**Background**

Contract sprayers and mid-size growers treat small, steep or wet fields where a tractor can't go. They need a battery-powered, six-rotor crop spraying drone that one person can unload, fill and fly. We expect to sell 2,000 a year.

We build and assemble farm equipment. We have lathes, mills, a press brake, welding and a paint line. Outside suppliers cover the usual casting, forging, plastics, rubber, composite and electronics work.

**Goals**

- Carry 10 litres (10 kg) of spray.
- Deliver at least 2 litres a minute at 3.5 bar, and drive the spray down into the crop.
- Stay up for 7 minutes with a full tank, with a fifth of the charge left.
- Pack for transport by hand, without tools, into a load space 1.1 m square and 0.7 m high.
- Let a dealer change a damaged arm with hand tools.

**Constraints**

- Power comes from two 22.2 V, 16 Ah packs in series (44.4 V), which our chargers already serve. Each measures 65 x 195 x 75 mm and weighs 1.98 kg.
- Take-off mass is at most 30 kg.
- Span over the turning blades is at most 2.3 m, to suit farm tracks.
- The machine works in sun, dust and spray mist, and is hosed down daily. Liquid must not reach the electronics.
- Works cost is at most 2,000 euros without packs. Tooling is to be written off over three years.

---

**What 10 litres asks of each rotor**

I budget 15.6 kg for the machine with its packs, so it takes off at 25.6 kg. That is 251 N, or 42 N a rotor. My piece-by-piece sum is less kind: 17.1 kg, which makes 27.1 kg and 44 N a rotor. For gusts and climbing I want twice the weight. A peak of 97 N a rotor gives 582 N, or 2.2 times the heavier figure.

The arms see that peak. With the rotor 702 mm from the centre and the body's edge at 168 mm, the root carries 97 x 0.534 = 52 N m.

**Rotor size: the span limit is not the best answer**

Six discs with 60 mm between them could grow to 726 mm within the 2.3 m span, and would hover on less power. But for similar blades at the same thrust, torque grows with diameter. I estimate 1.43 N m at hover for 642 mm blades, so 726 mm would need 1.62 N m. The motor I can buy, wound for 150 rpm/V, gives 0.064 N m an ampere, or 1.59 N m at its rated 25 A. I stay at 642 mm, which spans 2,046 mm.

Hover then uses 90% of the rated torque by estimate; if a measurement takes it above 100%, the motor must grow. Peak thrust takes 3 N m at 47 A. The drive is direct, without a gearbox. The shaft runs in two 6900 bearings, whose static rating of over 1 kN is ample for 97 N.

Each blade turns on an 8 mm dowel held at both ends, by the hub and by a strap. The estimated pull of 2.1 kN at full thrust puts about 23 MPa of shear in the dowel, and 60 MPa on the edge of the blade's nylon eye, whose fatigue in heat and damp is still to be worked out. Wave springs give the folded blades some drag, and spinning pulls them straight.

**Packing: arms that fold sideways**

Folding the arms down looks compact, but the spray rods hang 295 mm below them. With the hinge 372 mm out, a folded rod would point inward to 77 mm from the centre, where the pump and its hoses hang. Sideways, the rods stay upright. Each arm swings 115 degrees about an upright pivot, and the pods come to rest just outside the neighbouring hinges. The packed machine is about 0.93 m across and 607 mm high. The price is that all six arms must fold together, a little at a time.

**A lock that thrust can't open**

At the hinge, 97 N x 330 mm gives 32 N m. The hinge faces bear at their upper edge, 17 mm above the arm's axis, so the joint is pulled apart with 1.9 kN. Tongue and pivot share this, about 940 N each.

A tapered pin would take up all play, but even 5 degrees of taper turns 940 N into 82 N along the pin, against a 10 N spring. I use a straight pin in a reamed eye, which has no such push. The bearing area is 3.2 x 4.2 mm on the two sides of the keyway together, so the pressure is about 70 MPa. A ramp on the tongue pushes the pin back as the arm opens, and 4.5 mm of thumb travel frees it.

The straight pin leaves play. With the eye centred it is 0.125 mm at the lock. At the rotor that is 0.8 mm sideways and, over the 17 mm lever, up to 2.4 mm up and down. If tests show wear or unsteady flight, the pin must fit the eye closer.

**Arms and body at 2,000 a year**

The arms are bought woven carbon tubes, 30 by 27 mm. Their section modulus is 912 mm3, so 52 N m gives 57 MPa at the body's edge. Hinge halves, motor mounts and controller housings are A380 die castings. One set of dies makes 12,000 of each a year, and machining is kept to fits, holes and threads.

For the body I compare carbon plates with spacers and tube clamps against one moulding. The moulding, in 30% glass-filled nylon, replaces plates and spacers, though each tube still needs a bush, a collet and a cap at its root. Its tool spreads over the volume. I expect it to be cheaper, though neither is costed yet. It is ribbed on both sides of a mid web, and six sockets are bored through its bulkheads, so the tube seats don't depend on shrinkage. The ribs meet without radii, which raises the stress in their corners: before the tool is cut, they need radii and the body a strength sum.

**Where the liquid goes**

The tank hangs between the legs, under the packs and well below the electronics. Its nose carries the filler out past the canopy. The main part holds about 12.5 litres inside, before nose and sump, so 10 litres leaves air above.

I choose rotation-moulded HDPE over blow moulding. The mould bears no pressure, so it is cheap, and this volume doesn't need the faster cycle. There are no baffles, so a half-full tank will slosh. That could upset the machine in flight, so baffles must go in through the filler and be proved half full; they make rinsing harder. How they fold to pass its 92 mm throat, what holds them inside and how much they must damp are still to be worked out. A sump round the outlet should keep it covered down to about 0.3 litres at 10 degrees nose-up.

A boom would spread the nozzles evenly, but it is one more thing to fold. Four nozzles hang under the front and side rotors instead, where the air carries the spray down. Across the flight path they stand 351, 702 and 351 mm apart, so the middle relies on overlap.

Four 110-015 nozzles pass about 2.55 litres a minute at 3.5 bar. That is 15 W of hydraulic power, within reach of a bought 60 W diaphragm pump.

**Keeping current and water apart**

Canopy and service lid each press a foam gasket on the body, and the flight electronics and distribution board sit between them. The motor controllers are out in the pods, where some water gets in, so they are potted. All hoses stay outside. The belly shell is only a drained fairing. Pack plugs, phase plugs and pump driver lie outside the gaskets, and four canopy screws pierce the bay's floor: the model has no seals for them yet.

Hovering takes an estimated 87 A, through plugs rated at 150 A. Full thrust takes 270 A for seconds, by estimate only 4% under the plugs' 280 A peak, so the controllers must cap it, and the packs' own limit must be asked for. It is also above the 180 A rating of one board terminal, and a burnt terminal would stop every rotor. So each pole has two, 16 mm apart under one two-hole lug. Together they carry 360 A, and an even share is 135 A each. How evenly they share, and how hot they and the lug get, is to be tested. Each arm draws up to 45 A through a 60 A plug. Two power leads and a signal lead run inside the tube and through the hinge, in waves that give the length folding needs. Spray hoses clip under four arms.

Pulling a pack plug is the only way to cut the supply by hand. That hand passes under the blades, so the remote has a guarded stop switch. The receiver passes its command by a line of its own to a gate on the flight controller's motor outputs, which cuts the signal to all six controllers without the processor's help. The controllers are set to stop when the signal is gone. A lost radio link leaves the gate open, so the machine can still land. That the switch works while the processor hangs is to be tested.

A main fuse could stop the rotors in flight. But a chafed lead could start a fire, so the link between the packs must still get one that carries 270 A for seconds and melts only at a short. Its size is to be worked out from the packs' short-circuit current, which it must break at 50.4 V, and it needs a holder that stands the daily hosing. Fuse, baffles and the seals named above are needs that this design misses: the model that follows has none of them, and can't be released without all three.

**Assembly and service**

Arms are built complete up to the motor pods, then pushed into the body, screwed and plugged in. Tray, lid, belly shell and leg sockets follow. The tank comes with pump and battery plate fitted, and the legs join it to the body. Skids, mast and canopy come next, then blades and packs.

The canopy comes off with four screws from below. Changing an arm also means taking out the packs, which stand under the rear arms' lower screws, and lifting the tray to reach its plug.

**Check against the brief**

- Capacity, 10 litres: met, about 12.5 litres in the main part alone.
- Flow, 2 litres a minute at 3.5 bar: 2.55 by nozzle size; hose losses to be tested.
- Spray driven into the crop: to be tested, above all in the wide middle gap.
- Endurance, 7 minutes: 80% of 710 Wh at 3.86 kW gives 8.8 minutes; to be tested, since the current is an estimate.
- Packed size: met, 0.93 m across and 0.61 m high, by hand.
- Unloading by one person: 17.1 kg, or 13.1 kg without packs; to be tried.
- Arm change with hand tools: met, with packs, canopy and tray off.
- Supply: met, 44.4 V from the two given packs.
- Take-off mass, 30 kg: met, at 25.6 kg by budget and 27.1 kg by the piece sum, which leaves 2.9 kg for fuse, baffles and seals.
- Span, 2.3 m: met, 2.05 m.
- Sun, dust, spray mist and daily hosing: not shown; the missing seals must go in, then plastics and seals are to be tested.
- Cost: not costed; a sum with tooling over 6,000 machines must come before release. The moulded body, shared castings, bought tubes and cheap tank mould serve it.

The weakest points are the small torque reserve at hover, the play in the fold lock and the undamped tank.

design.py (build123d, millimetres) builds the pieces and their assembly, and ends with product, the parts list, where each made piece names the folder of its shop programs. Its other words: bodies: what moves as one, the first standing still; joins: how the copies of a body hold; joints: a tree, each at 0 in the pose drawn; stops: copies that meet at the end of a range; springs: their two ends; cables: drawn only; order: each copy with the way it comes from, and how far; show: about six seconds of the product at work; carries: the load of its use; yearly: how many are made in a year; spec: the ratings, loads, sizes and flows of such a product; drives: what moves each axis; tools: tool points with their payload; balances: it walks, flies, swims or balances; tolerances: datums, sizes and fits that matter, by piece. Part 1 of 4:

FILE: design.py
"""Six-rotor crop spraying drone, 10 litre class. The nose points to -y, arm 1 to +x."""

import functools
import math

from build123d import *


# ---- layout
ARM_Z = 470  # arm axes above the ground
MOTOR_R = 702
HINGE_R = 372
ARMS = range(1, 7)  # anticlockwise from +x; the odd rotors turn anticlockwise
ARM_STEP = 60
SPRAY_ARMS = (1, 4, 5, 6)
FRONT_ARMS = (5, 6)
HUB_ANGLE = {1: 85, 2: 140, 3: 9, 4: 77, 5: 153, 6: 39}  # from +x
BLADE_LAG = {1: (2, -2), 2: (6, -6), 3: (-4, 4), 4: (0, 0), 5: (1, -1), 6: (-3, 3)}
TUBE_D, TUBE_WALL = 30, 1.5
DRAFT, CAST_DRAFT = 1, 2
CLEAR_M3, CLEAR_M4, CLEAR_M6 = 3.4, 4.5, 6.6  # ISO 273 medium
NUT_POCKET = 5.7  # across flats, for an M3 nut

# ---- body
BODY_APOTHEM, BODY_HALF, BODY_WALL, WEB, RIB, RIB_DRAFT = 168, 22, 3, 2.6, 2.2, 0.7
WELL_APOTHEM = 70
RING_RIBS = (96, 120, 144)
STRIP_HALF, WEDGE_RIB = 20.5, 18
BULKHEADS = (81, 108, 132, 156)  # across each socket, between the ring ribs
SOCKET_SEAT, SOCKET_MOUTH, SOCKET_THROAT = 30.2, 35, 24
TUBE_START, BUSH_START, SPIGOT_END, SPIGOT_D, SPIGOT_PITCH = 84, 153, 178, 40, 1.5
SNUG_END = 112  # inside this radius the seat has the tube's own size, a push fit
ROOT_SCREWS, ROOT_SCREW_Z, ROOT_HOLE = (96, 144), 23.5, 4.1  # their blunt ends stand in holes of the tube, flush with its bore
INSERT_HOLE = 4.85  # for an M4 heat-set insert, halfway along its core
PILOT_29, PILOT_35, PILOT_42 = 2.4, 2.9, 3.5  # for thread-forming screws
CORNER_WEDGES = (30, 150, 210, 330)
CANOPY_SCREW, CANOPY_SEAT = (155, 40), 19.5  # reached from below through the arches, between the legs and beside the tank
CANOPY_SLOT = (4.4, CLEAR_M3)  # toward the centre: body and canopy shrink unlike
TRAY_SCREW_R, BOARD_SCREW_R, BRACKET_TOP = 72, 49, 8
BELLY_SCREW = (WEDGE_RIB, 144)
TEE_SCREW = (120, -22)

# ---- the dry bay lies between canopy and service lid, which each press a gasket on the body; the belly shell is only a drained fairing
GASKET_WIDE, GASKET_THICK, GASKET_SET = 3, 2, 1.4
OUTER_RIM, WELL_RIM, SEAL_RIB = 166.3, 71.7, 1.2
LID_APOTHEM, LID_FLANGE, LID_DEEP, LID_EDGE, LID_SCREW_R, LID_EAR = 72, 76, 26.5, 3, 82, 11
LID_Z, LID_PORT_Z = -BODY_HALF - GASKET_SET, -37
# grommets in the lid's wall: the way each faces, its place along that wall, its bore; silicone fills what a bundle leaves open
LID_PORTS = {"plus": (180, 9, 6), "minus": (180, -9, 6), "camera": (270, -9, 6), "puck": (330, 0, 6), "tail": (90, 0, 6), "pump": (270, 9, 8)}

# ---- canopy and belly shell
SHELL_HALF = [(38, -186), (143, -125), (176, -35), (176, 35), (143, 125), (38, 186)]
SHELL_WALL, SHELL_DRAFT, SHELL_CORNER, SHELL_EDGE = 2.2, 1.5, 14, 5
WING_TOP, WING_SPHERE = 56, 720
LANE_TOP, LANE_SPHERE, LANE_HALF, LANE_FLARE = 50, 640, 60, 30
LANE_FOOT, LANE_CREST = 1.2, 5.5  # outside radii of the lane's slopes
LIP, LIP_HIGH = 1.1, 2.4
NOTCH_D, NOTCH_LEAN = 46, 5  # the notches' flanks lean where the mould's halves shut, behind the root caps
BELLY_DEEP = 54
ARCH_X, ARCH_HALF, ARCH_TOP, ARCH_DRAFT = 100, 112, -28, 18
CAMERA_Z, CAMERA_SCREW_X = -34, 22
ANTENNA_Y, ANTENNA_Z = 88, -15
STATUS_Z = -18
GROMMET_AT, GROMMET_HOLE = (45, -125), 11  # where the leads of pump and flow meter leave
HOSE_Z = -33  # hoses under the arms

# ---- root cap and plug
CAP_BARREL, CAP_FLANGE_D, CAP_FLANGE_AT, CAP_END, CAP_NOSE_D = 45, 52, (180.4, 183), 188, 34
CAP_MOUTH = BODY_APOTHEM + 1  # short of the body, so that the cap bears on the collet alone
COLLET_AT, COLLET_CONE, COLLET_SLIT, COLLET_LAND = (172.4, 179.6), 12, 2, 1.2  # the land, outside the bush, takes the gate
ROOT_CORD, GLAND_D, GLAND_AT = 1.5, 32.4, (169, 171.6)  # the O-ring under the collet
PLUG_BORE, PLUG_LONG, PLUG_NOSE, PLUG_WALL = 20, 6, 15, 2
ARM_LEADS = ((3.6, -1, 4), (-3.6, -1, 4), (0, 5, 2.4))  # y, z and diameter of plus, minus and signal
SLACK_HIGH, SLACK_STEP, SLACK_INNER, SLACK_OUTER = 8.5, 34, (178, 290), (432, 610)  # waves of the leads in the tubes

# ---- fold joint; x from the hinge face
FOLD = 115
PIVOT_Y, LUG_R, FORK_GAP, HINGE_HALF = 24, 7.5, 9, 17
BLOCK_LONG, BLOCK_Y, KNUCKLE_LONG = 16, -37, 14
HINGE_OD, FORK_SOCKET, KNUCKLE_SOCKET = 36, 62, 52
FORK_SEAT, KNUCKLE_SEAT, HINGE_BORE, HINGE_THROAT, THROAT_EDGE = 14, 6, TUBE_D + 0.1, 23, 1.5
PIVOT_D, PIVOT_SHOULDER, PIVOT_THREAD = 6, 35, 9.5  # ISO 7379: its ground shoulder runs through both cheeks
HEAD_WASHER = PIVOT_SHOULDER - 2 * HINGE_HALF  # DIN 988 shims, chosen so that the shoulder ends flush: nut and washer seat on it at 2.5 N m and leave the cheeks straight
LUG_GAP = 0.8  # a thrust washer over the lug and a disc spring under it: 580 N, and 1.5 N m of drag that keeps a folded arm in
LUG_HALF = FORK_GAP - LUG_GAP
LUG_STOCK, LUG_FACE_Y = 0.4, PIVOT_Y - LUG_R - 0.2  # the lug's height sets the disc spring, so both its faces are milled
EAR_Y, EAR_HALF, EAR_WIDE, SLIT, SLIT_LONG = 21.5, 5, 8, 1.5, 20
EAR_SCREWS = (7, 16)  # from the socket's mouth
LOCK_SCREW, LOCK_BOSS_Z, LOCK_HOLE = 25, 19, 3.2  # its tip stands in a hole of the tube
SLIT_SAW, SLIT_ROOT = 40, 12.5
FORK_POCKET_Y, FORK_CORNER = 13.5, 3.2
FORK_POCKET_X = round(LUG_R * math.tan(math.radians(FOLD / 2)), 1)  # its floor stops the folded arm
# The tongue's ramp pushes the pin back as the arm swings open. The pin's straight land then springs into the keyhole's reamed eye,
# which bears square to the pin's axis: no load on the arm pushes the pin back
LATCH_X, LATCH_D, LATCH_FLOOR = -7, 10, -14
SLOT_Y, SLOT_HALF, POCKET_STEP = (-33.4, -25.5), 12, 12.5
TONGUE_Y, TONGUE_HALF, TONGUE_LONG, KEYWAY = (-32, -26), 13, 18, 5.6
RAMP_LONG, RAMP_ANGLE = 5.8, 20
RELIEF_LONG, RELIEF_ANGLE = 9, 13  # the tongue's back falls away toward its tip, to swing clear of the slot
LATCH_NOSE, LATCH_CHAMFER, LAND_END, LAND_PLAY = -30, 0.8, 4.2, 0.2  # the play takes up the scatter between fork and knuckle
LATCH_STEM, LATCH_NECK, LATCH_OUT, LATCH_BODY, LATCH_HOLLOW = 4.5, 5.3, -48, 11.5, 8.5
LATCH_TRAVEL = LATCH_FLOOR - LATCH_NOSE - LATCH_BODY
BUSH_TIGHT = 0.03  # h6 in H7: the cast wall beside the pin's bush is thin, so the bush is pressed in lightly, wet with retaining compound
SPRING_D, SPRING_WIRE, SPRING_COILS, SPRING_FREE = 7, 0.7, 7, 21  # 10 N latched, 15 N pressed
SPRING_FITTED = LATCH_TRAVEL + LATCH_HOLLOW

# ---- motor pod; from the motor's axis at the height of the arm
POD_R, POD_WALL, POD_DECK, POD_FLOOR, FIN_TIP = 39, 2.5, 13, -22, -28
POD_NOSE, POD_NOSE_HALF, POD_NECK, POD_TAIL, POD_TUBE_END = 51, 21, -62, -102, -56
CLAMP_OD, CLAMP_GAP, CLAMP_EAR_Y, CLAMP_EAR_HIGH = 35, 0.4, 20, 6
CLAMP_SCREWS, CLAMP_SEAT = (-95, -86), TUBE_D - 0.08  # the halves grip the tube before they meet
CLAMP_RIBS = range(-79, -55, 5)
PEG_X, PEG_D, PEG_HIGH = -74, 4, 1.4  # each half has a peg in the tube's cross hole: it sets the motor upright and keeps the pod on
POD_SCREW, POD_THREAD, POD_CORE_HOLE = (28.5, 21), 8, 10
FIN_PITCH, FIN_ROOT = 5.5, 2.4
HOLDER_SCREW_Y = 3 * FIN_PITCH
DRAIN_D, DRAIN_Y = 5, 32  # in the floor, outside the fins: what is washed in past the phase leads runs out again
LENS_HALF, LENS_DEEP, LENS_BACK = 16, 15, POD_NOSE - 2.6
POST_SHOULDER, POST_D, POST_TOP, POST_FOOT, STATOR_SEAT, STATOR_Z = 32, 28, 37.5, 10.5, 18.5, 17.5
BEARING_ID, BEARING_OD, BEARING_W, BEARING_SEAT = 10, 22, 6, 21.99  # 6900, in a K7 seat
POST_THROAT, PHASE_HOLE = 19, (-23, 10)
PHASE_D, PHASE_PLUG_X, PHASE_PITCH = 3.5, 12, 5  # 2.5 mm2 silicone leads
STATOR_D, STATOR_HIGH, COIL_END, SLOTS, POLES, AIR_GAP = 62, 18, 2, 24, 28, 0.5
BELL_D, RING_ID, RING_Z, BELL_TOP = 72, 68, (16, 38), 45
VENTS, VENT_R, VENT_WIDE, VENT_DEEP = 10, 21.5, 8, 3.5  # channels under the bell draw air through the coils and throw it out under the crown
BELL_SPIGOT, SHAFT_HEAD = 2, (13, 2)
SHIM, CLIP_GROOVE, CLIP_THICK = 0.5, 8, 1  # DIN 988 and DIN 6799
SHAFT_END = 7
CONTROLLER_X, CONTROLLER_HALF, CONTROLLER_HIGH = (-24, 24), 16.5, 13

# ---- propeller
PIVOT_R, HUB_HALF, HUB_FOOT, HUB_SEAT, HUB_POST = 22, 8, 3, 5, 9.6
HUB_SCREW = (5.5, 12.5)
BLADE_ROOT, ROOT_R = 8, 12
CORING_R, CORING_HOLES, CORING_D, CORING_SKIN = 8.2, 8, 3, 3
NECK_SLOTS, NECK_SLOT = (((10.5, 29), 4.4), ((11, 27), -1.2)), 2.4  # from and to along the blade, and where across it
STRAP_THICK, STRAP_RIB, STRAP_RIB_HALF = 3, 2, 6
STRAP_SCREW_X = 6.5
BLADE_PIN, BLADE_EYE, PIN_SOCKET = (8, 18), 8.2, (8.02, 3.5)  # a dowel in double shear between hub and strap
WASHER, WAVE_GAP = 0.5, 0.7  # a wave spring under the blade, pressed down by 0.5, gives it 0.15 N m of drag; its waves are not drawn
STRAP_THREAD, STRAP_CORE_HOLE = 8, 10
BLADE_Z = BELL_TOP + HUB_SEAT + WAVE_GAP + WASHER + BLADE_ROOT / 2
STRAP_Z = BLADE_Z + BLADE_ROOT / 2 + WASHER
BLADE_SWING = 110  # to either side, where the blade meets the hub's post
# from the pivot: station, leading edge, trailing edge, pitch angle, thickness
BLADE_ROWS = [(5, 9, -9, 0, 7.2), (11, 9.5, -9.5, 1, 7), (18, 11, -13, 6, 6), (27, 14, -23, 12, 4.9), (42, 17, -32, 16, 4.4),
              (68, 19, -36, 17, 4.3), (98, 19, -33, 14.5, 4), (130, 19, -29, 12, 3.7), (165, 18, -25, 10.5, 3.3), (200, 17, -21, 9, 2.9),
              (235, 15, -17, 8, 2.5), (265, 13, -13, 7, 2.2), (287, 10.5, -10, 6.5, 1.9), (299, 7.5, -8, 6, 1.7)]
TRAILING_EDGE = 0.9

# ---- landing gear
LEG_D, LEG_WALL, LEG_LEAN, LEG_Y = 20, 1.5, 22, 70
SKID_X, SKID_Z, SKID_HALF = 302, 17, 284
SLEEVE_D, SLEEVE_WALL, SLEEVE_LONG, SLEEVE_MIDDLE = 34, 7.5, 128, 90
FITTING_OD = 26
FLANGE_X, FLANGE_HALF, FLANGE_THICK = (-23, 14), 24, 4
FLANGE_SCREWS_X, FLANGE_SCREW_Y = (-16, 8), 18
LEG_SEAT, LEG_SOCKET_LONG, LEG_EAR = 10, 46, 37
PINCH_OUT, PINCH_HALF, PINCH_D = 16.5, 6, 9  # the ears of slit collars
TEE_HALF, TEE_HIGH, TEE_SCREW_AT, TEE_GAP, TEE_EAR, TEE_BOSS = 24, 40, 16, 0.3, 6, 15
TANK_CLAMP_Z, TANK_CLAMP_HALF, TANK_BOLT_X, LUG_HIGH = 274, 9, 173, 5

# ---- tank; at each height, how far each facet of its right half lies from the centre before the edges are rounded
TANK_WALL, TANK_ROUND = 3, 12
TANK_TOP, TANK_BELT, TANK_BOTTOM, LUG_TOP, NOSE_BELT = 320, 225, 186, 262, 278
TANK_FACETS = (-90, -70, -14, 0, 31, 90)  # the way each faces
TANK_ROWS = {TANK_TOP - TANK_ROUND: (156, 168, 143, 124, 138, 136),
             290: (182, 190, 160, 141, 156, 150),
             TANK_BELT: (222, 240, 173, 159, 176, 166),
             TANK_BOTTOM + TANK_ROUND: (172, 174, 100, 84, 100, 96)}
NOSE_FACETS = (-90, -65, -42, -20, 0, 90)
NOSE_ROWS = {297: (307, 283, 224, 141, 88, -130), NOSE_BELT: (310, 287, 230, 153, 102, -124), TANK_BELT: (232, 241, 232, 182, 132, -116), 204: (186, 190, 168, 124, 80, -114)}
NOSE_ROUND = 8
NOSE_TOP = max(NOSE_ROWS) + NOSE_ROUND
SUMP_BOTTOM, SUMP_FACETS = 156, (-90, -45, 0, 45, 90)  # a funnel round the outlet, which stays covered down to 0.3 L at 10 degrees nose-up
SUMP_ROWS = {215: (44, 70, 84, 156, 172), SUMP_BOTTOM + TANK_ROUND: (26, 26, 26, 26, 26)}
LUG_X, LUG_ROUND, LUG_PROFILE = 158, 5, [(28, LUG_TOP), (32, TANK_BELT), (4, 207)]
HANGER_D, HANGER_PILOT, HANGER_LONG = 9, 8.2, 12  # the tank hangs on four inserts that cut their own M9 x 1 thread in its lugs: 40 N each, and about 1.9 kN to pull one out
MELT_HOLE = 4.92  # for the M4 heat-set inserts of pump and battery plate
NECK_Y, NECK_D, NECK_TOP, NECK_PITCH = -252, 110, 326, 3
OUTLET_Y, OUTLET_D, OUTLET_END, OUTLET_PITCH = -150, 38, SUMP_BOTTOM - 16, 2
NECK_WALL, NECK_FLANGE, PILOT_WALL, DRIVE_LUG = 4.5, 2.5, 2, 5  # of both necks
NECK_BORE, FILLER_PILOT_LONG = NECK_D - 2 * NECK_WALL, 10
NECK_HOLE, NECK_FLANGE_D, OUTLET_HOLE, OUTLET_FLANGE_D = 96, 112, 28, 50  # the welds lie between these
FILLER_SEAL, OUTLET_SEAL = (107, NECK_BORE), (36.2, 21)  # outside and bore
STRAINER_FLANGE = (26, 1)  # sunk into the outlet cap, under the lip of its seal
FILLER_DISH, DISH_DEEP, OUTLET_DEEP, SEAL_LAND = 44, 1.5, 14, 0.5
FILLER_D, FILLER_HIGH, FILLER_WALL, FILLER_PIP = 118, 22, 2.5, 14
SEAL_THICK, SEAL_SET, FOAM_THICK, FOAM_SET = 2, 1.6, 3, 2.1  # rubber at the outlet; closed-cell foam at the filler, which 100 N squeezes
VENT_AT, VENT_NECK, VENT_HEAD, VENT_EYE = (-32, 18), 9, 11, 2.5
PAD_HIGH, PLATE_SCREWS = 4, [(x, y) for x in (-76, 76) for y in (0, 110)]
PUMP_Z, PUMP_PORT_Y, PUMP_SCREWS = 142, -45, [(x, y) for x in (-36, 36) for y in (-5, 40)]
TANK_SLOT, PUMP_WASHER = (7.5, 4.8), (12, 4.3, 1)  # slots in battery plate and pump foot take up the tank's shrinkage; ISO 7093 washers cover the pump's
RETURN_X, FITTING_LEG, FITTING_STOP, SUCTION_Z, BARB_X = 84, 22, 6.4, OUTLET_END - 28, 34

# ---- batteries and electronics
PLATE_Z, PLATE_THICK = TANK_TOP + PAD_HIGH, 2
STOP_HALF, STOP_HIGH, STOP_BEND = 55, 9, 2  # lips bent up before and behind the packs
PACK_SIZE, PACK_Y = (65, 195, 75), 72
STRAP_Y, STRAP_WIDE, WEBBING = (28, 140), 20, 1.5
SUPPLY_X, SUPPLY_Y, SUPPLY_SCREW, SUPPLY_PITCH = -104, (4, 54), 20, 16
BOARD_APOTHEM, BOARD_THICK, BOARD_TOP = 50, 2, -4.2
XT60_R, XT60_PITCH = 34, 7.2
TERMINAL_X, TERMINAL_Y, TERMINAL_HIGH, LUG_THICK = (0, 16), 15, 9, 1.5  # two posts a pole share the current under one lug; the lugs stand off the board, too far apart to meet
OUTLETS = {"power module": (0, 42), "camera": (-9, -42), "pump": (9, -42)}  # XT30, on the board
TRAY_SIZE, TRAY_THICK, MODULE_X = (138, 84), 2, 42

# ---- spray gear, camera and antennas
ROD_D, ROD_WALL, ROD_TOP, ROD_END = 16, 1.5, -52, -224
HOLDER_OD, HOLDER_END, HOLDER_PORT, PORT_SLOPE, HOLDER_ROOT = 21, -82, -73, 12, 1.2
FEED_START, REDUCER_AT = 50, (36, 76)  # along the port
FEED_D, FEED_BEND, FEED_END = 6, 12, ROD_END - 13  # the hose runs down inside the dry rod into the nozzle
NOZZLE_Z, NOZZLE_TIP, NOZZLE_EAR = -242, -295, (12, ROD_END + 14)
CLIP_R, CLIP_WIDE, CLIP_WALL, HOSE_D = (260, 490), 6, 1.6, 8
MAST_R, MAST_D, PUCK_Z, PUCK_D, PUCK_HIGH = 206, 6, 122, 62, 15
MAST_SEAT, MAST_BOSS, MAST_COLLAR = 18, 40, 8

ALONG_X, ALONG_Y, FLIP = Rot(0, 90, 0), Rot(-90, 0, 0), Rot(180, 0, 0)
STANDING = (Align.CENTER, Align.CENTER, Align.MIN)
ADD, CUT, KEEP = Mode.ADD, Mode.SUBTRACT, Mode.INTERSECT


def tan(angle):
    return math.tan(math.radians(angle))


def taper(depth):
    """The least draft, on one side, of a moulded wall of this depth."""
    return depth * tan(0.6)


def cap_bore(d, pitch, mouth, floor):
    """The profile of a cap's threaded bore, from its mouth; a low land at its floor holds the seal."""
    land, core = floor - math.copysign(SEAL_LAND, floor - mouth), d / 2 - 0.541 * pitch - taper(abs(floor - mouth))
    return [(d / 2, mouth), (d / 2, land), (core, land), (core, floor)]


def polar(radius, angle):
    return radius * math.cos(math.radians(angle)), radius * math.sin(math.radians(angle))


def fourfold(x, y):
    return [(x, y), (-x, y), (-x, -y), (x, -y)]


def leg_x(z):
    """Where the axis of a right leg passes the height z."""
    return SKID_X - (z - SKID_Z) * tan(LEG_LEAN)


# ---------------------------------------------------------------- features, added to the part that is being built
def round_feature(d, start, end, at=Location(), to=None, mode=ADD):
    """A boss or a hole along the z of `at`, d across at its start and `to` across at its end."""
    (low, d0), (high, d1) = sorted([(start, d), (end, to or d)])
    with Locations(at * Pos(0, 0, low)):
        if d0 == d1:
            Cylinder(d0 / 2, high - low, align=STANDING, mode=mode)
        else:
            Cone(d0 / 2, d1 / 2, high - low, align=STANDING, mode=mode)


def block(x, y, z, at=Location(), mode=ADD):
    """A box between the given pairs of limits."""
    low, high = zip(*map(sorted, (x, y, z)))
    with Locations(at * Pos(low)):
        Box(*(b - a for a, b in zip(low, high)), align=Align.MIN, mode=mode)


def turned(profile, at=Location(), mode=ADD):
    """A profile of (radius, z) revolved about the z of `at`."""
    with BuildPart() as feature:
        revolve(Plane.XZ * outline(profile), Axis.Z)
    add(feature.part.moved(at), mode=mode)


def drafted(sketch, start, end, angle=DRAFT, at=Location(), mode=ADD):
    """The sketch extruded from z = start to end, shrinking by the draft angle as it goes."""
    with BuildPart() as feature:
        extrude(sketch, abs(end - start), dir=(0, 0, 1))
    solids = [s.draft([f for f in s.faces() if abs(f.normal_at().Z) < 0.5], Plane.XY, angle) if angle else s for s in feature.solids()]
    solids = solids if end > start else [s.mirror(Plane.XY) for s in solids]
    add([s.moved(at * Pos(0, 0, start)) for s in solids], mode=mode)


def drafted_both(sketch, half, angle=DRAFT, at=Location(), mode=ADD):
    """Extruded to both sides of the parting plane."""
    for side in (1, -1):
        drafted(sketch, 0, side * half, angle, at, mode)


def outline(points, radius=0):
    """A sketch through the points, its corners rounded."""
    area = sum(a[0] * b[1] - b[0] * a[1] for a, b in zip(points, points[1:] + points[:1]))
    with BuildSketch() as sketch:
        Polygon(*(points if area > 0 else points[::-1]), align=None)
        if radius:
            fillet(sketch.vertices(), radius)
    return sketch.sketch


def oblong(x, y, radius=0):
    return outline([(x[0], y[0]), (x[1], y[0]), (x[1], y[1]), (x[0], y[1])], radius)


def hexagon(across_flats):
    return outline([polar(across_flats / math.sqrt(3), 60 * k) for k in range(6)])


def dodecagon(apothem):
    return outline([polar(apothem / math.cos(math.radians(15)), 15 + 30 * k) for k in range(12)])


def radial_slots(places, size):
    """A slot at each place, pointing at the middle of the pattern."""
    middle = sum(map(Vector, places), Vector()) / len(places)
    with BuildSketch() as slots:
        for x, y in places:
            with Locations((x, y)):
                SlotOverall(*size, rotation=math.degrees(math.atan2(y - middle.Y, x - middle.X)))
    return slots.sketch


def whole(half):
    """An outline from its right half."""
    return half + [(-x, y) for x, y in reversed(half)]


# ---------------------------------------------------------------- canopy and belly shell
def shell_outline(inset=0.0):
    with BuildSketch() as plan:
        add(outline(whole(SHELL_HALF), SHELL_CORNER))
        if inset:
            offset(amount=-inset)
    return plan.sketch


def domed(top, radius, inset):
    """A block round the shell, closed by a shallow sphere."""
    with BuildPart() as dome:
        block((-190, 190), (-195, 195), (-1, top + 5))
        with Locations((0, 0, top - radius)):
            Sphere(radius - inset, rotation=(0, 90, 0), mode=KEEP)
    return dome.part


@functools.cache
def canopy_form(inset=0.0):
    """Two raised wings with a sunk lane between them; with an inset, the room inside."""
    half = LANE_HALF + inset / math.cos(math.radians(LANE_FLARE))
    slope = [(half + (z - LANE_TOP + 10) * tan(LANE_FLARE), z) for z in (WING_TOP + 5, 10)]
    with BuildPart() as lane:
        drafted(outline(whole(slope)), -200, 200, 0, Rot(90, 0, 0))
        add(domed(LANE_TOP, LANE_SPHERE, inset), mode=CUT)
    with BuildPart() as form:
        add(domed(WING_TOP, WING_SPHERE, inset))
        add(lane.part, mode=CUT)
        for crease, radius in ((0, LANE_FOOT + inset), (1, LANE_CREST - inset)):
            slopes = [f for f in form.faces().filter_by(GeomType.PLANE) if f.normal_at().Z > 0.1]
            fillet([f.edges().sort_by(SortBy.LENGTH)[-2:].sort_by(Axis.Z)[crease] for f in slopes], radius)
        drafted(shell_outline(inset), 0, WING_TOP + 5, SHELL_DRAFT, mode=KEEP)
        walls = [f for f in form.faces() if abs(f.normal_at().Z) < 0.1]
        fillet([e for f in walls for e in f.edges() if min(v.Z for v in e.vertices()) > 1], SHELL_EDGE - inset)
    return form.part


def arm_notches(side, end=CAP_END, mode=CUT):
    """Half-round, opening toward the rim; side is 1 for the canopy, -1 for the belly shell."""
    y, z = polar(NOTCH_D / 2, NOTCH_LEAN)
    mouth = y + (z + LIP_HIGH) * tan(NOTCH_LEAN)
    with BuildPart() as notch:
        with BuildSketch(Plane.YZ.offset(BODY_APOTHEM)):
            with BuildLine():
                ThreePointArc((y, side * z), (0, side * NOTCH_D / 2), (-y, side * z))
                Polyline((-y, side * z), (-mouth, -side * LIP_HIGH), (mouth, -side * LIP_HIGH), (y, side * z))
            make_face()
        extrude(amount=end - BODY_APOTHEM, dir=(1, 0, 0))
    with PolarLocations(0, len(ARMS)):
        add(notch.part, mode=mode)


CANOPY_SCREWS = fourfold(*CANOPY_SCREW)


def make_canopy():
    foot = BODY_HALF + GASKET_SET
    with BuildPart() as posts:  # and the rib that presses the gasket
        drafted(dodecagon(OUTER_RIM + SEAL_RIB / 2 + taper(WING_TOP - foot)), WING_TOP, foot, 0.6)
        drafted(dodecagon(OUTER_RIM - SEAL_RIB / 2), foot, WING_TOP, 0.6, mode=CUT)
        with Locations(*CANOPY_SCREWS):
            round_feature(8, BODY_HALF, WING_TOP, to=8.8)
        add(canopy_form(SHELL_WALL / 2), mode=KEEP)
    with BuildPart() as cores:  # the 4 mm hole of an M3 heat-set insert, cored on to the wall behind it
        with Locations(*CANOPY_SCREWS):
            round_feature(4.06, BODY_HALF, BODY_HALF + 7, to=3.9)
            round_feature(3.9, BODY_HALF + 7, WING_TOP, to=3.2)
        add(canopy_form(SHELL_WALL - 0.3), mode=KEEP)
    with BuildPart() as canopy:
        add(canopy_form())
        add(canopy_form(SHELL_WALL), mode=CUT)
        drafted(shell_outline(LIP), 0, LIP_HIGH, SHELL_DRAFT, mode=CUT)
        arm_notches(1)
        add(posts.part)
        add(cores.part, mode=CUT)
    return canopy.part


@functools.cache
def belly_form(inset=0.0):
    with BuildPart() as form:
        drafted(shell_outline(inset), 0, inset - BELLY_DEEP, SHELL_DRAFT)
        fillet(form.faces().sort_by(Axis.Z)[0].edges(), SHELL_EDGE - inset)
    return form.part


DRIVER_HOLES = [polar(r, ARM_STEP * (k - 1)) for k in (2, 3, 5, 6) for r in ROOT_SCREWS]  # also drains; the arches lay open the screws of arms 1 and 4


def belly_openings(mode=CUT):
    """The arches for the legs, the wells of its screws, the ways to the screws of the arms, and the grommet's hole."""
    with PolarLocations(0, 2):
        drafted(oblong((ARCH_X - 8, 220), (-ARCH_HALF, ARCH_HALF), 14), -BELLY_DEEP - 1, ARCH_TOP, ARCH_DRAFT, mode=mode)
    with Locations(*fourfold(*BELLY_SCREW)):
        round_feature(10, -BELLY_DEEP - 1, -BODY_HALF - SHELL_WALL, to=8.4, mode=mode)
        round_feature(3.8, -BODY_HALF - SHELL_WALL, -BODY_HALF, mode=mode)
    with Locations(*DRIVER_HOLES):
        round_feature(7, -BELLY_DEEP - 1, SHELL_WALL - BELLY_DEEP, mode=mode)
    round_feature(GROMMET_HOLE, -BELLY_DEEP - 1, SHELL_WALL - BELLY_DEEP, Pos(*GROMMET_AT), mode=mode)


NOSE_Y = SHELL_HALF[0][1]
NOSE_FACE = Pos(0, NOSE_Y - CAMERA_Z * tan(SHELL_DRAFT), CAMERA_Z) * Rot(90 + SHELL_DRAFT, 0, 0)  # z points out of the wall
TAIL_FACE = Pos(0, -NOSE_Y + STATUS_Z * tan(SHELL_DRAFT), STATUS_Z) * Rot(0, 0, 180) * Rot(90 + SHELL_DRAFT, 0, 0)


def antenna_face(side):
    (x0, y0), (x1, y1) = SHELL_HALF[3:5]
    y, z = ANTENNA_Y, ANTENNA_Z
    facing = math.degrees(math.atan2(x0 - x1, y1 - y0))
    x = x0 + (x1 - x0) * (y - y0) / (y1 - y0)
    return Pos(side * x, y, z) * Rot(0, 0, 90 + facing if side > 0 else 270 - facing) * Pos(0, -z * tan(SHELL_DRAFT), 0) * Rot(90 + SHELL_DRAFT, 0, 0)


# holes through the side walls: place, diameter
BELLY_HOLES = ([(NOSE_FACE * Pos(x, 0, 0), CLEAR_M3) for x in (-CAMERA_SCREW_X, CAMERA_SCREW_X)] + [(NOSE_FACE, 10), (TAIL_FACE, 6)]
               + [(antenna_face(side), 6.5) for side in (1, -1)])


def belly_moulding():
    with BuildPart() as belly:
        add(belly_form())
        drafted(shell_outline(LIP + 0.15), 0, LIP_HIGH - 0.2, SHELL_DRAFT)
        add(belly_form(SHELL_WALL), mode=CUT)
        drafted(shell_outline(SHELL_WALL), 0, LIP_HIGH, 0, mode=CUT)
        arm_notches(-1)
        with Locations(*fourfold(*BELLY_SCREW)):
            round_feature(14, 1 - BELLY_DEEP, -BODY_HALF, to=12.4)
        belly_openings()
    return belly.part


def make_belly_shell():
    with BuildPart() as belly:
        add(belly_moulding())
        for place, d in BELLY_HOLES:
            round_feature(d, -5, 2, place, mode=CUT)
    return belly.part


LID_SCREWS = [polar(LID_SCREW_R, ARM_STEP * k - 30) for k in ARMS]


def lid_port(name):
    """A grommet's place on the lid as it hangs under the body; z points out of the wall."""
    facing, along, _ = LID_PORTS[name]
    return Rot(0, 0, facing) * Pos(LID_APOTHEM + (LID_PORT_Z - LID_Z) * tan(SHELL_DRAFT), along, LID_PORT_Z) * Rot(0, 90 + SHELL_DRAFT, 0)


def lid_form(inset=0.0):
    with BuildPart() as form:
        drafted(dodecagon(LID_APOTHEM - inset), LID_Z, LID_Z - LID_DEEP + inset, SHELL_DRAFT)
        fillet(form.faces().sort_by(Axis.Z)[0].edges(), LID_EDGE - inset)
    return form.part


def lid_moulding():
    """A cup under the board. The pads of its ears stop on the body when the gasket is squeezed."""
    with BuildPart() as lid:
        add(lid_form())
        drafted(dodecagon(LID_FLANGE), LID_Z, LID_Z - SHELL_WALL)
        with PolarLocations(0, len(LID_SCREWS), 30):
            drafted(oblong((LID_APOTHEM - 1, LID_SCREW_R + LID_EAR / 2), (-LID_EAR / 2, LID_EAR / 2), 4), LID_Z, LID_Z - SHELL_WALL)
        add(lid_form(SHELL_WALL), mode=CUT)
        with Locations(*LID_SCREWS):
            round_feature(7, LID_Z, -BODY_HALF, to=6.8)
            round_feature(CLEAR_M3, LID_Z - SHELL_WALL, -BODY_HALF, mode=CUT)
    return lid.part


def make_service_lid():
    with BuildPart() as lid:
        add(lid_moulding())
        for name in LID_PORTS:
            round_feature(GROMMET_HOLE, -SHELL_WALL - 1, 1, lid_port(name), mode=CUT)
    return lid.part


def make_gasket(apothem):
    with BuildPart() as gasket:
        with BuildSketch():
            add(dodecagon(apothem + GASKET_WIDE / 2))
            add(dodecagon(apothem - GASKET_WIDE / 2), mode=CUT)
        extrude(amount=GASKET_THICK)
    return gasket.part


# ---------------------------------------------------------------- tank
def pillow(facets, rows, radius):
    """The faceted body through the rows, grown by the radius, which rounds its edges."""
    corners = []
    for z, row in rows.items():
        sides = list(zip(facets, row))
        sides += [(180 - angle, d) for angle, d in reversed(sides[1:-1])] if facets[-1] == 90 else []
        for (a, p), (b, q) in zip(sides, sides[1:] + sides[:1]):
            (ca, sa), (cb, sb) = polar(1, a), polar(1, b)
            corners.append(((p * sb - q * sa) / (ca * sb - cb * sa), (q * ca - p * cb) / (ca * sb - cb * sa), z))
    with BuildPart() as body:
        ConvexPolyhedron(corners)
        offset(amount=radius, kind=Kind.ARC)
    return body.part


TANK_BOLTS = fourfold(TANK_BOLT_X, LEG_Y)


@functools.cache
def tank_form(inset=0.0):
    """The tank's outside, still closed; with an inset, the room inside."""
    with BuildSketch(Plane.XZ) as section:  # of the lugs that the leg clamps are screwed to
        add(outline(whole(LUG_PROFILE)))
        fillet([v for v in section.vertices() if abs(v.X) > 20], LUG_ROUND)
        if inset:
            offset(amount=-inset)
        add(oblong((-40, 0), (0, TANK_TOP)), mode=CUT)
    with BuildPart() as lug:
        revolve(section.sketch, Axis.Z)
    with BuildPart() as tank:
        add(pillow(TANK_FACETS, TANK_ROWS, TANK_ROUND - inset))
        add(pillow(NOSE_FACETS, NOSE_ROWS, NOSE_ROUND - inset))
        add(pillow(SUMP_FACETS, SUMP_ROWS, TANK_ROUND - inset).moved(Pos(0, OUTLET_Y)))
        add([lug.part.moved(Pos(x, y) * Rot(0, 0, 180 * (x > 0))) for x, y in fourfold(LUG_X, LEG_Y)])
        slope = inset * tan(22.5)  # how far a 45 degree corner moves along the wall
        with Locations(*PLATE_SCREWS):  # pads under the battery plate
            round_feature(42 - 2 * slope, TANK_TOP - 4 - inset, PLATE_Z - inset, to=26 - 2 * slope)
        # blind pockets for the brass inserts
        for places, d, mouth, deep, turn in ((PLATE_SCREWS, MELT_HOLE, PLATE_Z, 10, FLIP), (TANK_BOLTS, HANGER_PILOT, LUG_TOP, HANGER_LONG + 1.5, FLIP), (PUMP_SCREWS, MELT_HOLE, TANK_BOTTOM, 10, Location())):
            with Locations(*[Pos(x, y, mouth) * turn for x, y in places]):
                turned([(0, 0), (d / 2 + inset, 0), (d / 2 + inset, deep - 0.3 + slope), (d / 2 - 0.3 + slope, deep + inset), (0, deep + inset)], mode=CUT)
    return tank.part


def make_tank():
    with BuildPart() as tank:
        add(tank_form())
        add(tank_form(TANK_WALL), mode=CUT)
        round_feature(NECK_HOLE, NOSE_TOP - TANK_WALL, NOSE_TOP, Pos(0, NECK_Y), mode=CUT)
        round_feature(OUTLET_HOLE, SUMP_BOTTOM, SUMP_BOTTOM + TANK_WALL, Pos(0, OUTLET_Y), mode=CUT)
    return tank.part


NECK_HIGH, OUTLET_HIGH = NECK_TOP - NOSE_TOP, SUMP_BOTTOM - OUTLET_END


def thread_relief(pitch):
    """Where a neck's thread ends above its flange."""
    return NECK_FLANGE + 1.5 * pitch


def tank_neck(d, pitch, high, hole, flange_d, deep):
    """A threaded neck whose flange, on z = 0, is spin-welded to the tank. A pilot centres it, and the welder turns it by four lugs in its bore."""
    outer, inner, pilot, root, relief = d / 2, d / 2 - NECK_WALL, hole / 2, d / 2 - 0.7 * pitch, thread_relief(pitch)
    throat = pilot - PILOT_WALL
    with BuildPart() as neck:
        turned([(throat, -deep), (pilot - 0.6, -deep), (pilot - 0.15, 0.4 - deep), (pilot, 0), (flange_d / 2, 0), (flange_d / 2 - taper(NECK_FLANGE), NECK_FLANGE), (root, NECK_FLANGE), (root, relief),
                (outer, relief), (outer, high - pitch / 2), (outer - pitch / 2, high), (inner, high), (inner - taper(high), NECK_FLANGE), (throat - taper(deep + NECK_FLANGE), NECK_FLANGE)])
        with PolarLocations(0, 4, 45):
            drafted(oblong((throat + 0.3, inner + 0.5), (-1.2, 1.2)), NECK_FLANGE, NECK_FLANGE + DRIVE_LUG)
    return neck.part


def make_filler_neck():  # a piece of its own, so that its thread can be cut
    return tank_neck(NECK_D, NECK_PITCH, NECK_HIGH, NECK_HOLE, NECK_FLANGE_D, FILLER_PILOT_LONG)


def make_outlet_neck():
    return tank_neck(OUTLET_D, OUTLET_PITCH, OUTLET_HIGH, OUTLET_HOLE, OUTLET_FLANGE_D, TANK_WALL)


FILLER_RIM = NECK_TOP + FOAM_SET + FILLER_WALL - FILLER_HIGH


def make_filler_cap():
    """Stands on its rim. A dished lid with a ribbed skirt and a barbed vent spigot."""
    top, under, skirt, dish = FILLER_HIGH, FILLER_HIGH - FILLER_WALL, FILLER_D / 2 - 1.2, FILLER_DISH
    with BuildPart() as cap:
        turned([(0, top - DISH_DEEP), (dish - 4, top - DISH_DEEP), (dish - 2, top), (skirt - 1.5, top), (skirt - 0.4, top - 1.2), (skirt, 0), *cap_bore(NECK_D, NECK_PITCH, 0, under),
                (dish - 0.5, under), (dish - 2.5, under - DISH_DEEP), (0, under - DISH_DEEP)])
        round_feature(FILLER_PIP, top - DISH_DEEP, top - DISH_DEEP + 0.8, to=FILLER_PIP - 5)
        with PolarLocations(skirt - 0.5, 18):
            round_feature(3.4, 0, top - 4, to=2.6)
        with Locations(VENT_AT):
            round_feature(VENT_HEAD + 1.4, top - DISH_DEEP, top, to=VENT_HEAD + 1)
            round_feature(VENT_NECK, top, top + VENT_EYE)
            round_feature(VENT_HEAD, top + VENT_EYE, top + 8, to=VENT_NECK + 0.6)
            round_feature(5, under - DISH_DEEP, top + 6, to=4.6, mode=CUT)
            round_feature(2, top + 6, top + 8, mode=CUT)
    return cap.part


def make_vent_plug():
    """An eye behind the barb of the vent spigot, a tether, and the cup that shuts the vent in transport."""
    reach = 44
    with BuildPart() as plug:
        round_feature(20, 0, VENT_EYE)
        block((0, reach), (-2.5, 2.5), (0, 1.5))
        round_feature(18, 0, 11, Pos(reach, 0), to=17)
        round_feature(VENT_NECK, 0, VENT_EYE, mode=CUT)
        round_feature(9.4, 2.5, 11, Pos(reach, 0), to=9.8, mode=CUT)
    return plug.part


def make_filler_seal():
    return ring(*FILLER_SEAL, FOAM_THICK)


OUTLET_FLOOR = OUTLET_END - SEAL_SET


def make_outlet_cap():
    """Its floor at z = 0; the spigot takes a 12 mm push-in fitting."""
    with BuildPart() as cap:
        turned([*cap_bore(OUTLET_D, OUTLET_PITCH, OUTLET_DEEP, 0)[::-1], (OUTLET_D / 2 + 3, OUTLET_DEEP), (OUTLET_D / 2 + 2.6, -3), (6 + taper(16) / 2, -3), (6 - taper(16) / 2, -19), (5.4, -20), (4, -20), (4 + taper(20), -STRAINER_FLANGE[1]),
                (STRAINER_FLANGE[0] / 2 + 0.2, -STRAINER_FLANGE[1]), (STRAINER_FLANGE[0] / 2 + 0.25, 0)])
        with PolarLocations(OUTLET_D / 2 + 3, 12):
            round_feature(3, OUTLET_DEEP, -1, to=2.4)
    return cap.part


def make_outlet_seal():
    return ring(*OUTLET_SEAL, SEAL_THICK)


# ---------------------------------------------------------------- propeller
def blade_section(station, lead, trail, pitch, thick):
    """A cambered aerofoil, sheared to its pitch so that both edges stay on the mould's parting."""
    chord, round_root = lead - trail, max(0.0, 1 - (station - BLADE_ROWS[0][0]) / 30)
    def side(way):
        for t in (0, 0.015, 0.06, 0.15, 0.3, 0.5, 0.7, 0.87, 1):
            foil = 5 * (0.2969 * math.sqrt(t) - 0.126 * t - 0.3516 * t**2 + 0.2843 * t**3 - 0.1036 * t**4)
            edge = TRAILING_EDGE + round_root * 2
            y = lead - t * chord
            yield Vector(station, y, y * tan(pitch) + 0.14 * chord * t * (1 - t) * (1 - round_root) + way * ((thick - 0.3 * edge) * foil + edge * t / 2))
    upper, lower = list(side(1)), list(side(-1))
    return Wire([Edge.make_spline(upper[::-1] + lower[1:], parameters=list(range(17))), Edge.make_line(lower[-1], upper[-1])])


def blade_coring(mode=CUT):
    """Blind holes round the eye and two slots along the neck, from below, keep the root's walls even."""
    with PolarLocations(CORING_R, CORING_HOLES, 180 / CORING_HOLES):
        round_feature(CORING_D, -BLADE_ROOT / 2, BLADE_ROOT / 2 - CORING_SKIN, to=CORING_D - 0.2, mode=mode)
    for x, y in NECK_SLOTS:
        drafted(oblong(x, (y - NECK_SLOT / 2, y + NECK_SLOT / 2), 1), -BLADE_ROOT / 2, 0, mode=mode)


def make_blade_ccw():
    """At full thrust it pulls 2.1 kN: 19 MPa beside the eye, about 60 at its edge. Blades are weighed and fitted in matched pairs."""
    with BuildPart() as blade:
        add(Solid.make_loft([blade_section(*row) for row in BLADE_ROWS]))
        round_feature(2 * ROOT_R, -BLADE_ROOT / 2, BLADE_ROOT / 2)
        round_feature(BLADE_EYE, -BLADE_ROOT, BLADE_ROOT, mode=CUT)
        blade_coring()
    return blade.part


def make_blade_cw():
    with BuildPart() as blade:
        add(make_blade_ccw())
        mirror(about=Plane.XZ, mode=Mode.REPLACE)
    return blade.part


def hub_bar(half=HUB_HALF):
    with BuildSketch() as plan:
        SlotCenterToCenter(2 * PIVOT_R, 2 * half)
    return plan.sketch


def hub_plan():
    with BuildSketch() as plan:
        add(hub_bar())
        RectangleRounded(2 * HUB_POST, 2 * HUB_SCREW[1] + 8, 4)
        fillet([v for v in plan.vertices() if abs(abs(v.X) - HUB_POST) + abs(abs(v.Y) - HUB_HALF) < 0.01], 3.5)
    return plan.sketch


def hub_post():
    return oblong((-HUB_POST, HUB_POST), (-HUB_HALF, HUB_HALF), 2)


HUB_HIGH, HUB_RECESS = STRAP_Z - BELL_TOP, SHAFT_HEAD[1] + 0.5
BLADE_PIVOTS, STRAP_SCREWS = ([(x, 0), (-x, 0)] for x in (PIVOT_R, STRAP_SCREW_X))
STRAP_HIGH = STRAP_THICK + STRAP_RIB


def make_blade_hub():
    with BuildPart() as hub:
        for plan, high in ((hub_plan(), HUB_FOOT), (hub_bar(), HUB_SEAT), (hub_post(), HUB_HIGH)):
            extrude(plan, high)
        round_feature(SHAFT_HEAD[0], 0, HUB_RECESS, mode=CUT)  # centred by the shaft's head
        with Locations(*BLADE_PIVOTS):
            round_feature(BLADE_PIN[0], 0, HUB_SEAT, mode=CUT)
        with Locations(*STRAP_SCREWS):
            round_feature(3, HUB_HIGH - STRAP_THREAD, HUB_HIGH, mode=CUT)
            round_feature(2.5, HUB_HIGH - STRAP_CORE_HOLE, HUB_HIGH, mode=CUT)
        with Locations(*fourfold(*HUB_SCREW)):
            round_feature(CLEAR_M3, 0, HUB_FOOT, mode=CUT)
    return hub.part


def make_hub_strap():
    """Screwed down solid on the hub's post, it ties the upper ends of both pins; no screw carries a blade's pull."""
    with BuildPart() as strap:
        extrude(hub_bar(), STRAP_THICK)
        extrude(hub_bar(STRAP_RIB_HALF), STRAP_HIGH)
        with Locations(*BLADE_PIVOTS):
            round_feature(PIN_SOCKET[0], 0, PIN_SOCKET[1], mode=CUT)
        with Locations(*STRAP_SCREWS):
            round_feature(CLEAR_M3, 0, STRAP_HIGH, mode=CUT)
    return strap.part


# ---------------------------------------------------------------- body
LEG_TOP = (leg_x(ARM_Z - BODY_HALF), LEG_Y)  # where a leg's axis meets the body's underside
LEG_SCREWS = [p for dx in FLANGE_SCREWS_X for side in (1, -1) for p in fourfold(LEG_TOP[0] + dx, LEG_Y + side * FLANGE_SCREW_Y)]
ROOT_SCREW_PLACES = [polar(r, ARM_STEP * k) for k in ARMS for r in ROOT_SCREWS]
TRAY_SCREWS = [polar(TRAY_SCREW_R, a) for a in CORNER_WEDGES]
BOARD_SCREWS = [polar(BOARD_SCREW_R, a) for a in CORNER_WEDGES]
TEE_SCREWS = [TEE_SCREW, (-TEE_SCREW[0], TEE_SCREW[1])]


@functools.cache
def rib_cells():
    """The pockets between the ring ribs and the ribs along each socket and wedge."""
    rings = [WELL_APOTHEM + BODY_WALL - RIB / 2, *RING_RIBS, BODY_APOTHEM - BODY_WALL + RIB / 2]
    with BuildSketch() as cells:
        for inner, outer in reversed(list(zip(rings, rings[1:]))):
            add(dodecagon(outer - RIB / 2))
            add(dodecagon(inner + RIB / 2), mode=CUT)
        with PolarLocations(0, len(ARMS)):
            for y in (-STRIP_HALF, 0, STRIP_HALF):
                add(oblong((0, 180), (y - RIB / 2, y + RIB / 2)), mode=CUT)
            for x in BULKHEADS:
                add(oblong((x - RIB / 2, x + RIB / 2), (-STRIP_HALF, STRIP_HALF)), mode=CUT)
        with PolarLocations(0, len(ARMS), 30):
            add(oblong((0, 180), (-RIB / 2, RIB / 2)), mode=CUT)
            for y in (-WEDGE_RIB, WEDGE_RIB):
                add(oblong((RING_RIBS[0], 180), (y - RIB / 2, y + RIB / 2)), mode=CUT)
    return cells.sketch

def body_bosses():
    """The screw bosses and the brackets for the board."""
    with BuildPart() as bosses:
        for places, d, ends in ((ROOT_SCREW_PLACES, 9.4, (ROOT_SCREW_Z, -ROOT_SCREW_Z)), (CANOPY_SCREWS, 11.6, (BODY_HALF, -BODY_HALF)), (TRAY_SCREWS, 7, (BODY_HALF,)), (LID_SCREWS, 7, (-BODY_HALF,)),
                                (LEG_SCREWS, 8.6, (-BODY_HALF,)), (fourfold(*BELLY_SCREW) + TEE_SCREWS, 7.6, (-BODY_HALF,))):
            with Locations(*places):
                for end in ends:
                    round_feature(d + 0.6, 0, end, to=d)
        with Locations(*[Rot(0, 0, angle) for angle in CORNER_WEDGES]):
            for end in (BOARD_TOP, BRACKET_TOP):
                drafted(oblong((BOARD_SCREW_R, WELL_APOTHEM + 1), (-1.4, 1.4)), 0, end)
                round_feature(7.2, 0, end, Pos(BOARD_SCREW_R, 0), to=7.2 - abs(end) * 0.04)
    return bosses.part


def body_holes():
    with BuildPart() as holes:
        with Locations(*CANOPY_SCREWS):
            round_feature(8, -BODY_HALF, CANOPY_SEAT, to=7)
        drafted(radial_slots(CANOPY_SCREWS, CANOPY_SLOT), CANOPY_SEAT, BODY_HALF, 0)
        with Locations(*BOARD_SCREWS):
            round_feature(PILOT_29, BOARD_TOP, BRACKET_TOP)
        for places, d, mouth, end in ((ROOT_SCREW_PLACES, INSERT_HOLE, ROOT_SCREW_Z, 0), (ROOT_SCREW_PLACES, INSERT_HOLE, -ROOT_SCREW_Z, 0), (TRAY_SCREWS, PILOT_29, BODY_HALF, 0),
                                      (LID_SCREWS, PILOT_29, -BODY_HALF, -0.8), (LEG_SCREWS, PILOT_42, -BODY_HALF, -0.8), (fourfold(*BELLY_SCREW) + TEE_SCREWS, PILOT_35, -BODY_HALF, -0.8)):
            with Locations(*places):
                round_feature(d + taper(abs(mouth)), mouth, end, to=d - taper(abs(mouth)))
    return holes.part


@functools.cache
def body_moulding():
    """Ribs on both sides of a mid web, round a well for the distribution board."""
    with BuildPart() as pockets:
        drafted(rib_cells(), BODY_HALF, WEB / 2, RIB_DRAFT)
    with BuildPart() as body:
        drafted_both(dodecagon(BODY_APOTHEM), BODY_HALF)
        for side in (1, -1):
            drafted(dodecagon(WELL_APOTHEM + BODY_HALF * tan(DRAFT)), side * BODY_HALF, 0, mode=CUT)
        add([pockets.part, pockets.part.mirror(Plane.XY)], mode=CUT)
        add(body_bosses())
        add(body_holes(), mode=CUT)
    return body.part


# diameter and end of each step of an arm's socket: the bush's seat, the tube's way in, its seat, and a throat for the plug
SOCKET_STEPS = ((SOCKET_MOUTH, BUSH_START - 0.5), (SOCKET_SEAT, SNUG_END), (TUBE_D, TUBE_START - PLUG_WALL), (SOCKET_THROAT, WELL_APOTHEM - 2))


def make_body():
    with BuildPart() as sockets:
        with PolarLocations(0, len(ARMS)):
            for d, end in SOCKET_STEPS:
                round_feature(d, end, BODY_APOTHEM + 1, ALONG_X, to=d + 0.02 * (d == SOCKET_SEAT))  # the way in opens a little toward its mouth
    with BuildPart() as body:
        add(body_moulding())
        add(sockets.part, mode=CUT)
    return body.part


def collet_cone(z):
    """The radius at which collet and bush meet."""
    return GLAND_D / 2 + (z - GLAND_AT[1]) * tan(COLLET_CONE)


def make_root_bush():
    """Along z, measured from the body's centre: the socket's threaded spigot, bonded into its mouth, with a gland for the O-ring and a cone for the collet."""
    barrel, bore, spigot = SOCKET_MOUTH / 2 - 0.03, SOCKET_SEAT / 2, SPIGOT_D / 2
    first = barrel - taper(BODY_APOTHEM - BUSH_START)
    with BuildPart() as bush:
        turned([(bore + taper(GLAND_AT[0] - BUSH_START), BUSH_START), (first - 0.5, BUSH_START), (first, BUSH_START + 0.5), (barrel, BODY_APOTHEM), (spigot, BODY_APOTHEM),
                (spigot, SPIGOT_END - SPIGOT_PITCH / 2), (spigot - SPIGOT_PITCH / 2, SPIGOT_END), (collet_cone(SPIGOT_END), SPIGOT_END), (GLAND_D / 2, GLAND_AT[1]),
                (GLAND_D / 2 - 0.03, GLAND_AT[0]), (bore, GLAND_AT[0])])
    return bush.part


COLLET_RIM = collet_cone(COLLET_AT[1] - COLLET_LAND)


def make_root_collet():
    """Along z, measured from the body's centre: a split cone that the cap wedges between bush and tube."""
    start, end = COLLET_AT
    with BuildPart() as collet:
        turned([(TUBE_D / 2, start), (collet_cone(start), start), (COLLET_RIM, end - COLLET_LAND), (COLLET_RIM, end), (TUBE_D / 2, end)])
        drafted(oblong((0, TUBE_D), (-COLLET_SLIT / 2, COLLET_SLIT / 2)), start, end, mode=CUT)
    return collet.part


def make_root_cap():
    """Along z, measured from the body's centre. Its M40 x 1.5 thread drives the collet home."""
    shoulder, bore = COLLET_AT[1], SOCKET_SEAT / 2
    with BuildPart() as cap:
        turned([*cap_bore(SPIGOT_D, SPIGOT_PITCH, CAP_MOUTH, shoulder)[::-1], (CAP_BARREL / 2 - 0.25, CAP_MOUTH), (CAP_BARREL / 2, CAP_FLANGE_AT[0]), (CAP_FLANGE_D / 2, CAP_FLANGE_AT[0]),
                (CAP_FLANGE_D / 2 - 0.1, CAP_FLANGE_AT[1] - 0.5), (CAP_NOSE_D / 2 + 2, CAP_FLANGE_AT[1]), (CAP_NOSE_D / 2 + 0.5, CAP_FLANGE_AT[1] + 1.5), (CAP_NOSE_D / 2, CAP_END),
                (bore + 0.4, CAP_END), (bore, CAP_END - 0.6), (bore + 0.1, shoulder)])
    return cap.part


def make_arm_plug():
    """Soft: one end sits in the tube, the other stops the throat to the dry bay and hugs the three leads. Its flange lies below z = 0."""
    inner, nose = TUBE_D / 2 - TUBE_WALL, SOCKET_THROAT / 2
    with BuildPart() as plug:
        turned([(0, -PLUG_NOSE), (nose - 0.6, -PLUG_NOSE), (nose + 0.05, 1 - PLUG_NOSE), (nose + 0.2, -PLUG_WALL), (TUBE_D / 2 - 0.5, -PLUG_WALL), (TUBE_D / 2 - 0.4, 0), (inner + 0.1, 0),
                (inner + 0.05, PLUG_LONG - 1), (inner - 0.6, PLUG_LONG), (PLUG_BORE / 2 + 1, PLUG_LONG), (PLUG_BORE / 2, 0), (PLUG_BORE / 2 - 0.3, PLUG_WALL - PLUG_NOSE), (0, PLUG_WALL - PLUG_NOSE)])
        for y, z, d in ARM_LEADS:
            round_feature(d, -PLUG_NOSE, PLUG_WALL - PLUG_NOSE, Pos(-z, y), mode=CUT)
    return plug.part


def tube(d, wall, length):
    with BuildPart() as piece:
        with BuildSketch():
            Circle(d / 2)
            Circle(d / 2 - wall, mode=CUT)
        extrude(amount=length)
    return piece.part


INNER_ARM_LONG = HINGE_R - FORK_SEAT - TUBE_START
OUTER_TUBE_LONG = MOTOR_R + POD_TUBE_END - HINGE_R - KNUCKLE_SEAT
INNER_LOCK, OUTER_LOCK = HINGE_R - FORK_SOCKET + LOCK_SCREW - TUBE_START, KNUCKLE_SOCKET - LOCK_SCREW - KNUCKLE_SEAT  # from each tube's inner end


def make_inner_arm():
    with BuildPart() as arm:
        add(tube(TUBE_D, TUBE_WALL, INNER_ARM_LONG))
        with Locations(*[(0, 0, r - TUBE_START) for r in ROOT_SCREWS]):
            round_feature(ROOT_HOLE, -TUBE_D, TUBE_D, ALONG_X, mode=CUT)
        round_feature(LOCK_HOLE, -TUBE_D, TUBE_D, Pos(0, 0, INNER_LOCK) * ALONG_X, mode=CUT)
    return arm.part


def make_outer_tube():
    with BuildPart() as arm:
        add(tube(TUBE_D, TUBE_WALL, OUTER_TUBE_LONG))
        round_feature(LOCK_HOLE, -TUBE_D, TUBE_D, Pos(0, 0, OUTER_LOCK) * ALONG_X, mode=CUT)
        round_feature(PEG_D + 0.1, -TUBE_D, TUBE_D, Pos(0, 0, OUTER_TUBE_LONG + PEG_X - POD_TUBE_END) * ALONG_X, mode=CUT)
    return arm.part


# ---------------------------------------------------------------- fold joint
def hinge_socket(way, long, seat, start):
    """The socket of a hinge half as cast, with its clamp ears and the boss of its lock screw; way is -1 inward, 1 outward."""
    turned([(0, way * start), (HINGE_OD / 2, way * start), (HINGE_OD / 2, way * (long - 1.5)), (HINGE_OD / 2 - 1, way * long), (0, way * long)], ALONG_X)
    drafted_both(oblong((way * (long - EAR_SCREWS[1] - 4.5), way * (long - EAR_SCREWS[0] + 4.5)), (12, EAR_Y + EAR_WIDE / 2), 3), EAR_HALF, CAST_DRAFT)
    round_feature(8.4, 14, LOCK_BOSS_Z, Pos(way * (long - LOCK_SCREW), 0), to=7.6)
    socket_cast_core(way, long, seat, CUT)
    with Locations(*[(way * (long - s), EAR_Y) for s in EAR_SCREWS]):
        round_feature(3.2, EAR_HALF, 0, to=2.6, mode=CUT)


def socket_cast_core(way, long, seat, mode=ADD):
    turned([(0, way * (seat + 0.5)), (TUBE_D / 2 - 1.1, way * (seat + 0.5)), (TUBE_D / 2 - 0.25, way * long), (0, way * long)], ALONG_X, mode)
    round_feature(HINGE_THROAT + 1, way * (seat + 0.5), -way * 1, ALONG_X, to=HINGE_THROAT, mode=mode)


def hinge_socket_cuts(way, long, seat):
    """The bore, the flared mouth that the leads slide over, the sawn slit and the screws' holes."""
    turned([(0, way * seat), (HINGE_BORE / 2, way * seat), (HINGE_BORE / 2, way * (long - 0.5)), (HINGE_BORE / 2 + 0.5, way * long), (0, way * long)], ALONG_X, CUT)
    round_feature(HINGE_THROAT + 2 * THROAT_EDGE, 0, way * (THROAT_EDGE + 1), ALONG_X, to=HINGE_THROAT - 2, mode=CUT)
    with BuildSketch(mode=Mode.PRIVATE) as slit:
        with Locations((way * (long - SLIT_LONG + 20), SLIT_ROOT + SLIT_SAW / 2)):
            SlotCenterToCenter(40, SLIT_SAW)
    drafted(slit.sketch, -SLIT / 2, SLIT / 2, 0, mode=CUT)
    with Locations(*[(way * (long - s), EAR_Y) for s in EAR_SCREWS]):
        round_feature(CLEAR_M3, 0, EAR_HALF, mode=CUT)
        round_feature(3, -EAR_HALF, 0, mode=CUT)
    round_feature(3, 13, LOCK_BOSS_Z, Pos(way * (long - LOCK_SCREW), 0), mode=CUT)


def lug_plan(way, long):
    with BuildSketch() as plan:
        with Locations((0, PIVOT_Y)):
            Circle(LUG_R)
        add(outline([(0, 10), (way * long, 10), (way * long, PIVOT_Y + LUG_R), (0, PIVOT_Y + LUG_R)]))
    return plan.sketch


def lightening(x, y, top, floor):
    """A pocket from above and one from below."""
    for side in (1, -1):
        drafted(oblong(x, y, 2), side * top, side * floor, 3, mode=CUT)


def fork_cast_core(mode=ADD):
    """Cores the fork's gap and the tongue's slot, with stock to mill."""
    drafted(oblong((0.1 - FORK_GAP, FORK_GAP - 0.1), (FORK_POCKET_Y + 0.1, 45), FORK_CORNER), 12, 0.6 - FORK_POCKET_X, CAST_DRAFT, ALONG_X, mode)
    drafted(oblong((-SLOT_HALF - 2.2, SLOT_HALF + 2.2), (SLOT_Y[0] + 0.3, SLOT_Y[1] - 0.3), 2.4), 12, 2.5 - BLOCK_LONG, DRAFT, ALONG_X, mode)
